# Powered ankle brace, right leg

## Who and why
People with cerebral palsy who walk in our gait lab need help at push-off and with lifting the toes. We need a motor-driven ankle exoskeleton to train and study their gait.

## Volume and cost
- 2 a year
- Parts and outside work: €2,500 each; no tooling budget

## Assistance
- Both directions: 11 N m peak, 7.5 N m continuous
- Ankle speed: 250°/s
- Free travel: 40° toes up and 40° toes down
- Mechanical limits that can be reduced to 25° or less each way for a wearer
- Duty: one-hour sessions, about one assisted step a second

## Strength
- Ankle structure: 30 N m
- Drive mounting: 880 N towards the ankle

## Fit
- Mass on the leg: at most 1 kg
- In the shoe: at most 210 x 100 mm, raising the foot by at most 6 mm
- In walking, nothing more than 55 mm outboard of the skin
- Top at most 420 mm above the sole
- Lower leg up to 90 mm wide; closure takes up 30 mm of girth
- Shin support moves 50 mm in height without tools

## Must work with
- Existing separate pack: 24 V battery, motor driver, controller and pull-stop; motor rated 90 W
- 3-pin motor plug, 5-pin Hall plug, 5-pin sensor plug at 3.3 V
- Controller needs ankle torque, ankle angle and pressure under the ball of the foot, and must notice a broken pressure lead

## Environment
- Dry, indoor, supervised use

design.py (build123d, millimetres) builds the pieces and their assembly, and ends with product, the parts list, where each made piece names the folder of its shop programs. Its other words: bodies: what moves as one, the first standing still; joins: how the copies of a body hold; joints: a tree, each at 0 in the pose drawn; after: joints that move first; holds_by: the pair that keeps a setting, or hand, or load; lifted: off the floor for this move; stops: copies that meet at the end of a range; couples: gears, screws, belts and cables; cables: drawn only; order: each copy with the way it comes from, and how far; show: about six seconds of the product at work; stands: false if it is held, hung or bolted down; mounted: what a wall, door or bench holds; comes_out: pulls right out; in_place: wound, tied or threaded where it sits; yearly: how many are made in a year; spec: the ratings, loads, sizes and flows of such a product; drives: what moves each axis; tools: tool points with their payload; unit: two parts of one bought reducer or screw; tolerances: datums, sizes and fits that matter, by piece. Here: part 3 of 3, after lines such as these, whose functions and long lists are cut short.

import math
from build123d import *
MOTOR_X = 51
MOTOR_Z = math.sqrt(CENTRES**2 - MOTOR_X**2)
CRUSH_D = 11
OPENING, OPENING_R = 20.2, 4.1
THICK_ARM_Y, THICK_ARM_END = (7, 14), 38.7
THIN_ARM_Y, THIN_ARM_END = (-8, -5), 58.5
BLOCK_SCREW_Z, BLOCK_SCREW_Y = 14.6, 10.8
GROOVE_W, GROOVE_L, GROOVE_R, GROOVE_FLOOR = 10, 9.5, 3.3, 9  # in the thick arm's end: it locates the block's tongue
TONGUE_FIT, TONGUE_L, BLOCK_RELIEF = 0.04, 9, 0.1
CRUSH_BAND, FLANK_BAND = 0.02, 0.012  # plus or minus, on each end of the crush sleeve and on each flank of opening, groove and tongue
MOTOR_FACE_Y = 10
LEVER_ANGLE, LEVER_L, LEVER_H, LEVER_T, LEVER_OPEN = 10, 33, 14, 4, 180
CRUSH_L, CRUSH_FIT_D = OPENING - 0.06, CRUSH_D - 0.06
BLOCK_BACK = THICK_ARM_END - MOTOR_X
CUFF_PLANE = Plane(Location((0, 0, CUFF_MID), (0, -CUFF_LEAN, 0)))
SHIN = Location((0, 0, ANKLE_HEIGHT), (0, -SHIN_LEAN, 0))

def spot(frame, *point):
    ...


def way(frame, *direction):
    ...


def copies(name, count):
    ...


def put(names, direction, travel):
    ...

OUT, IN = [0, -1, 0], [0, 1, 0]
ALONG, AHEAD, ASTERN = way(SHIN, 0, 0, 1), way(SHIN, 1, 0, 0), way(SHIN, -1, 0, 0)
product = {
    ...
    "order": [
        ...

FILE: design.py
        {"group": "cuff", "steps": [
            {"put": ["Cuff slider-1"]},
            put(copies("Insert", 2), IN, 10),
            {"group": "shell", "steps": [
                {"put": ["Cuff-1"]},
                put("Cuff liner-1", way(SHIN * Location(CUFF_PLANE), 0, 0, 1), 80),
                put("Shin pad-1", ASTERN, 110),
                {"group": "band", "steps": [{"put": ["Strap-1"]}, put("Calf pad-1", ALONG, 80)]},
                put("@band", ASTERN, 25),
                put("Hook tab-1", ALONG, 45),
                put(copies("Rivet washer", 8)[::2], OUT, 5),
                put(copies("Rivet washer", 8)[1::2], IN, 5),
                put(copies("Rivet", 4)[:2], OUT, 10),
                put(copies("Rivet", 4)[2:], IN, 10)]},
            put("@shell", IN, 10),
            put(copies("Cuff screw", 2), IN, 12),
            {"group": "cam", "steps": [
                {"put": ["Cam lever-1"]},
                put("Cam pin-1", ALONG, 15),
                put("Clamp stud-1", ASTERN, 12),
                put("Thrust washer-1", ASTERN, 25),
                put("Clamp washer-1", ASTERN, 25)]},
            put("@cam", AHEAD, 40),
            put("Clamp washer-2", ASTERN, 12),
            put("Clamp nut-1", ASTERN, 12)]},
        put("@cuff", ALONG, 135),
    ],
    "show": [
        {"move": {"clamp lever": LEVER_OPEN}, "seconds": 0.5},
        {"move": {"cuff height": 25}, "seconds": 0.5},
        {"move": {"clamp lever": 0}, "seconds": 0.5},
        *[{"move": {"ankle": angle}, "seconds": seconds} for angle, seconds in ((-28, 0.9), (25, 0.7), (-12, 0.6), (-28, 0.6), (25, 0.7), (0, 0.6))],
    ],
    "stands": False,
    "mounted": ["Cuff-1"],  # strapped to the wearer's shin, with the footplate in the shoe
    # The crush sleeve slides into the bracket's opening, and the block's tongue into its groove.
    "tolerances": {
        "Crush sleeve": {"features": [{"at": [CRUSH_D / 2 - 1, 0, s * CRUSH_L / 2], "place": CRUSH_BAND} for s in (1, -1)]},
        "Motor bracket": {"features": [{"at": at, "place": FLANK_BAND} for s in (1, -1) for at in (
            [CRUSH_D / 2 - 1, s * OPENING / 2, 0], [THICK_ARM_END - GROOVE_L / 2, BLOCK_SCREW_Y, s * GROOVE_W / 2])]},
        "Motor block": {"features": [{"at": [BLOCK_BACK - TONGUE_L / 2, s * (GROOVE_W - TONGUE_FIT) / 2, MOTOR_FACE_Y - BLOCK_SCREW_Y], "place": FLANK_BAND} for s in (1, -1)]},
    },
    "spec": {
        "grams": 793,
        "volts": 24,
        "watts": 90,
        "loads": [{"joint": "ankle", "newton_metres": 30}, {"on": "Motor bracket-1", "newtons": 880, "way": way(SHIN, 0, 0, -1), "at": spot(SHIN, MOTOR_X, THIN_ARM_Y[1], MOTOR_Z)}],
    },
}
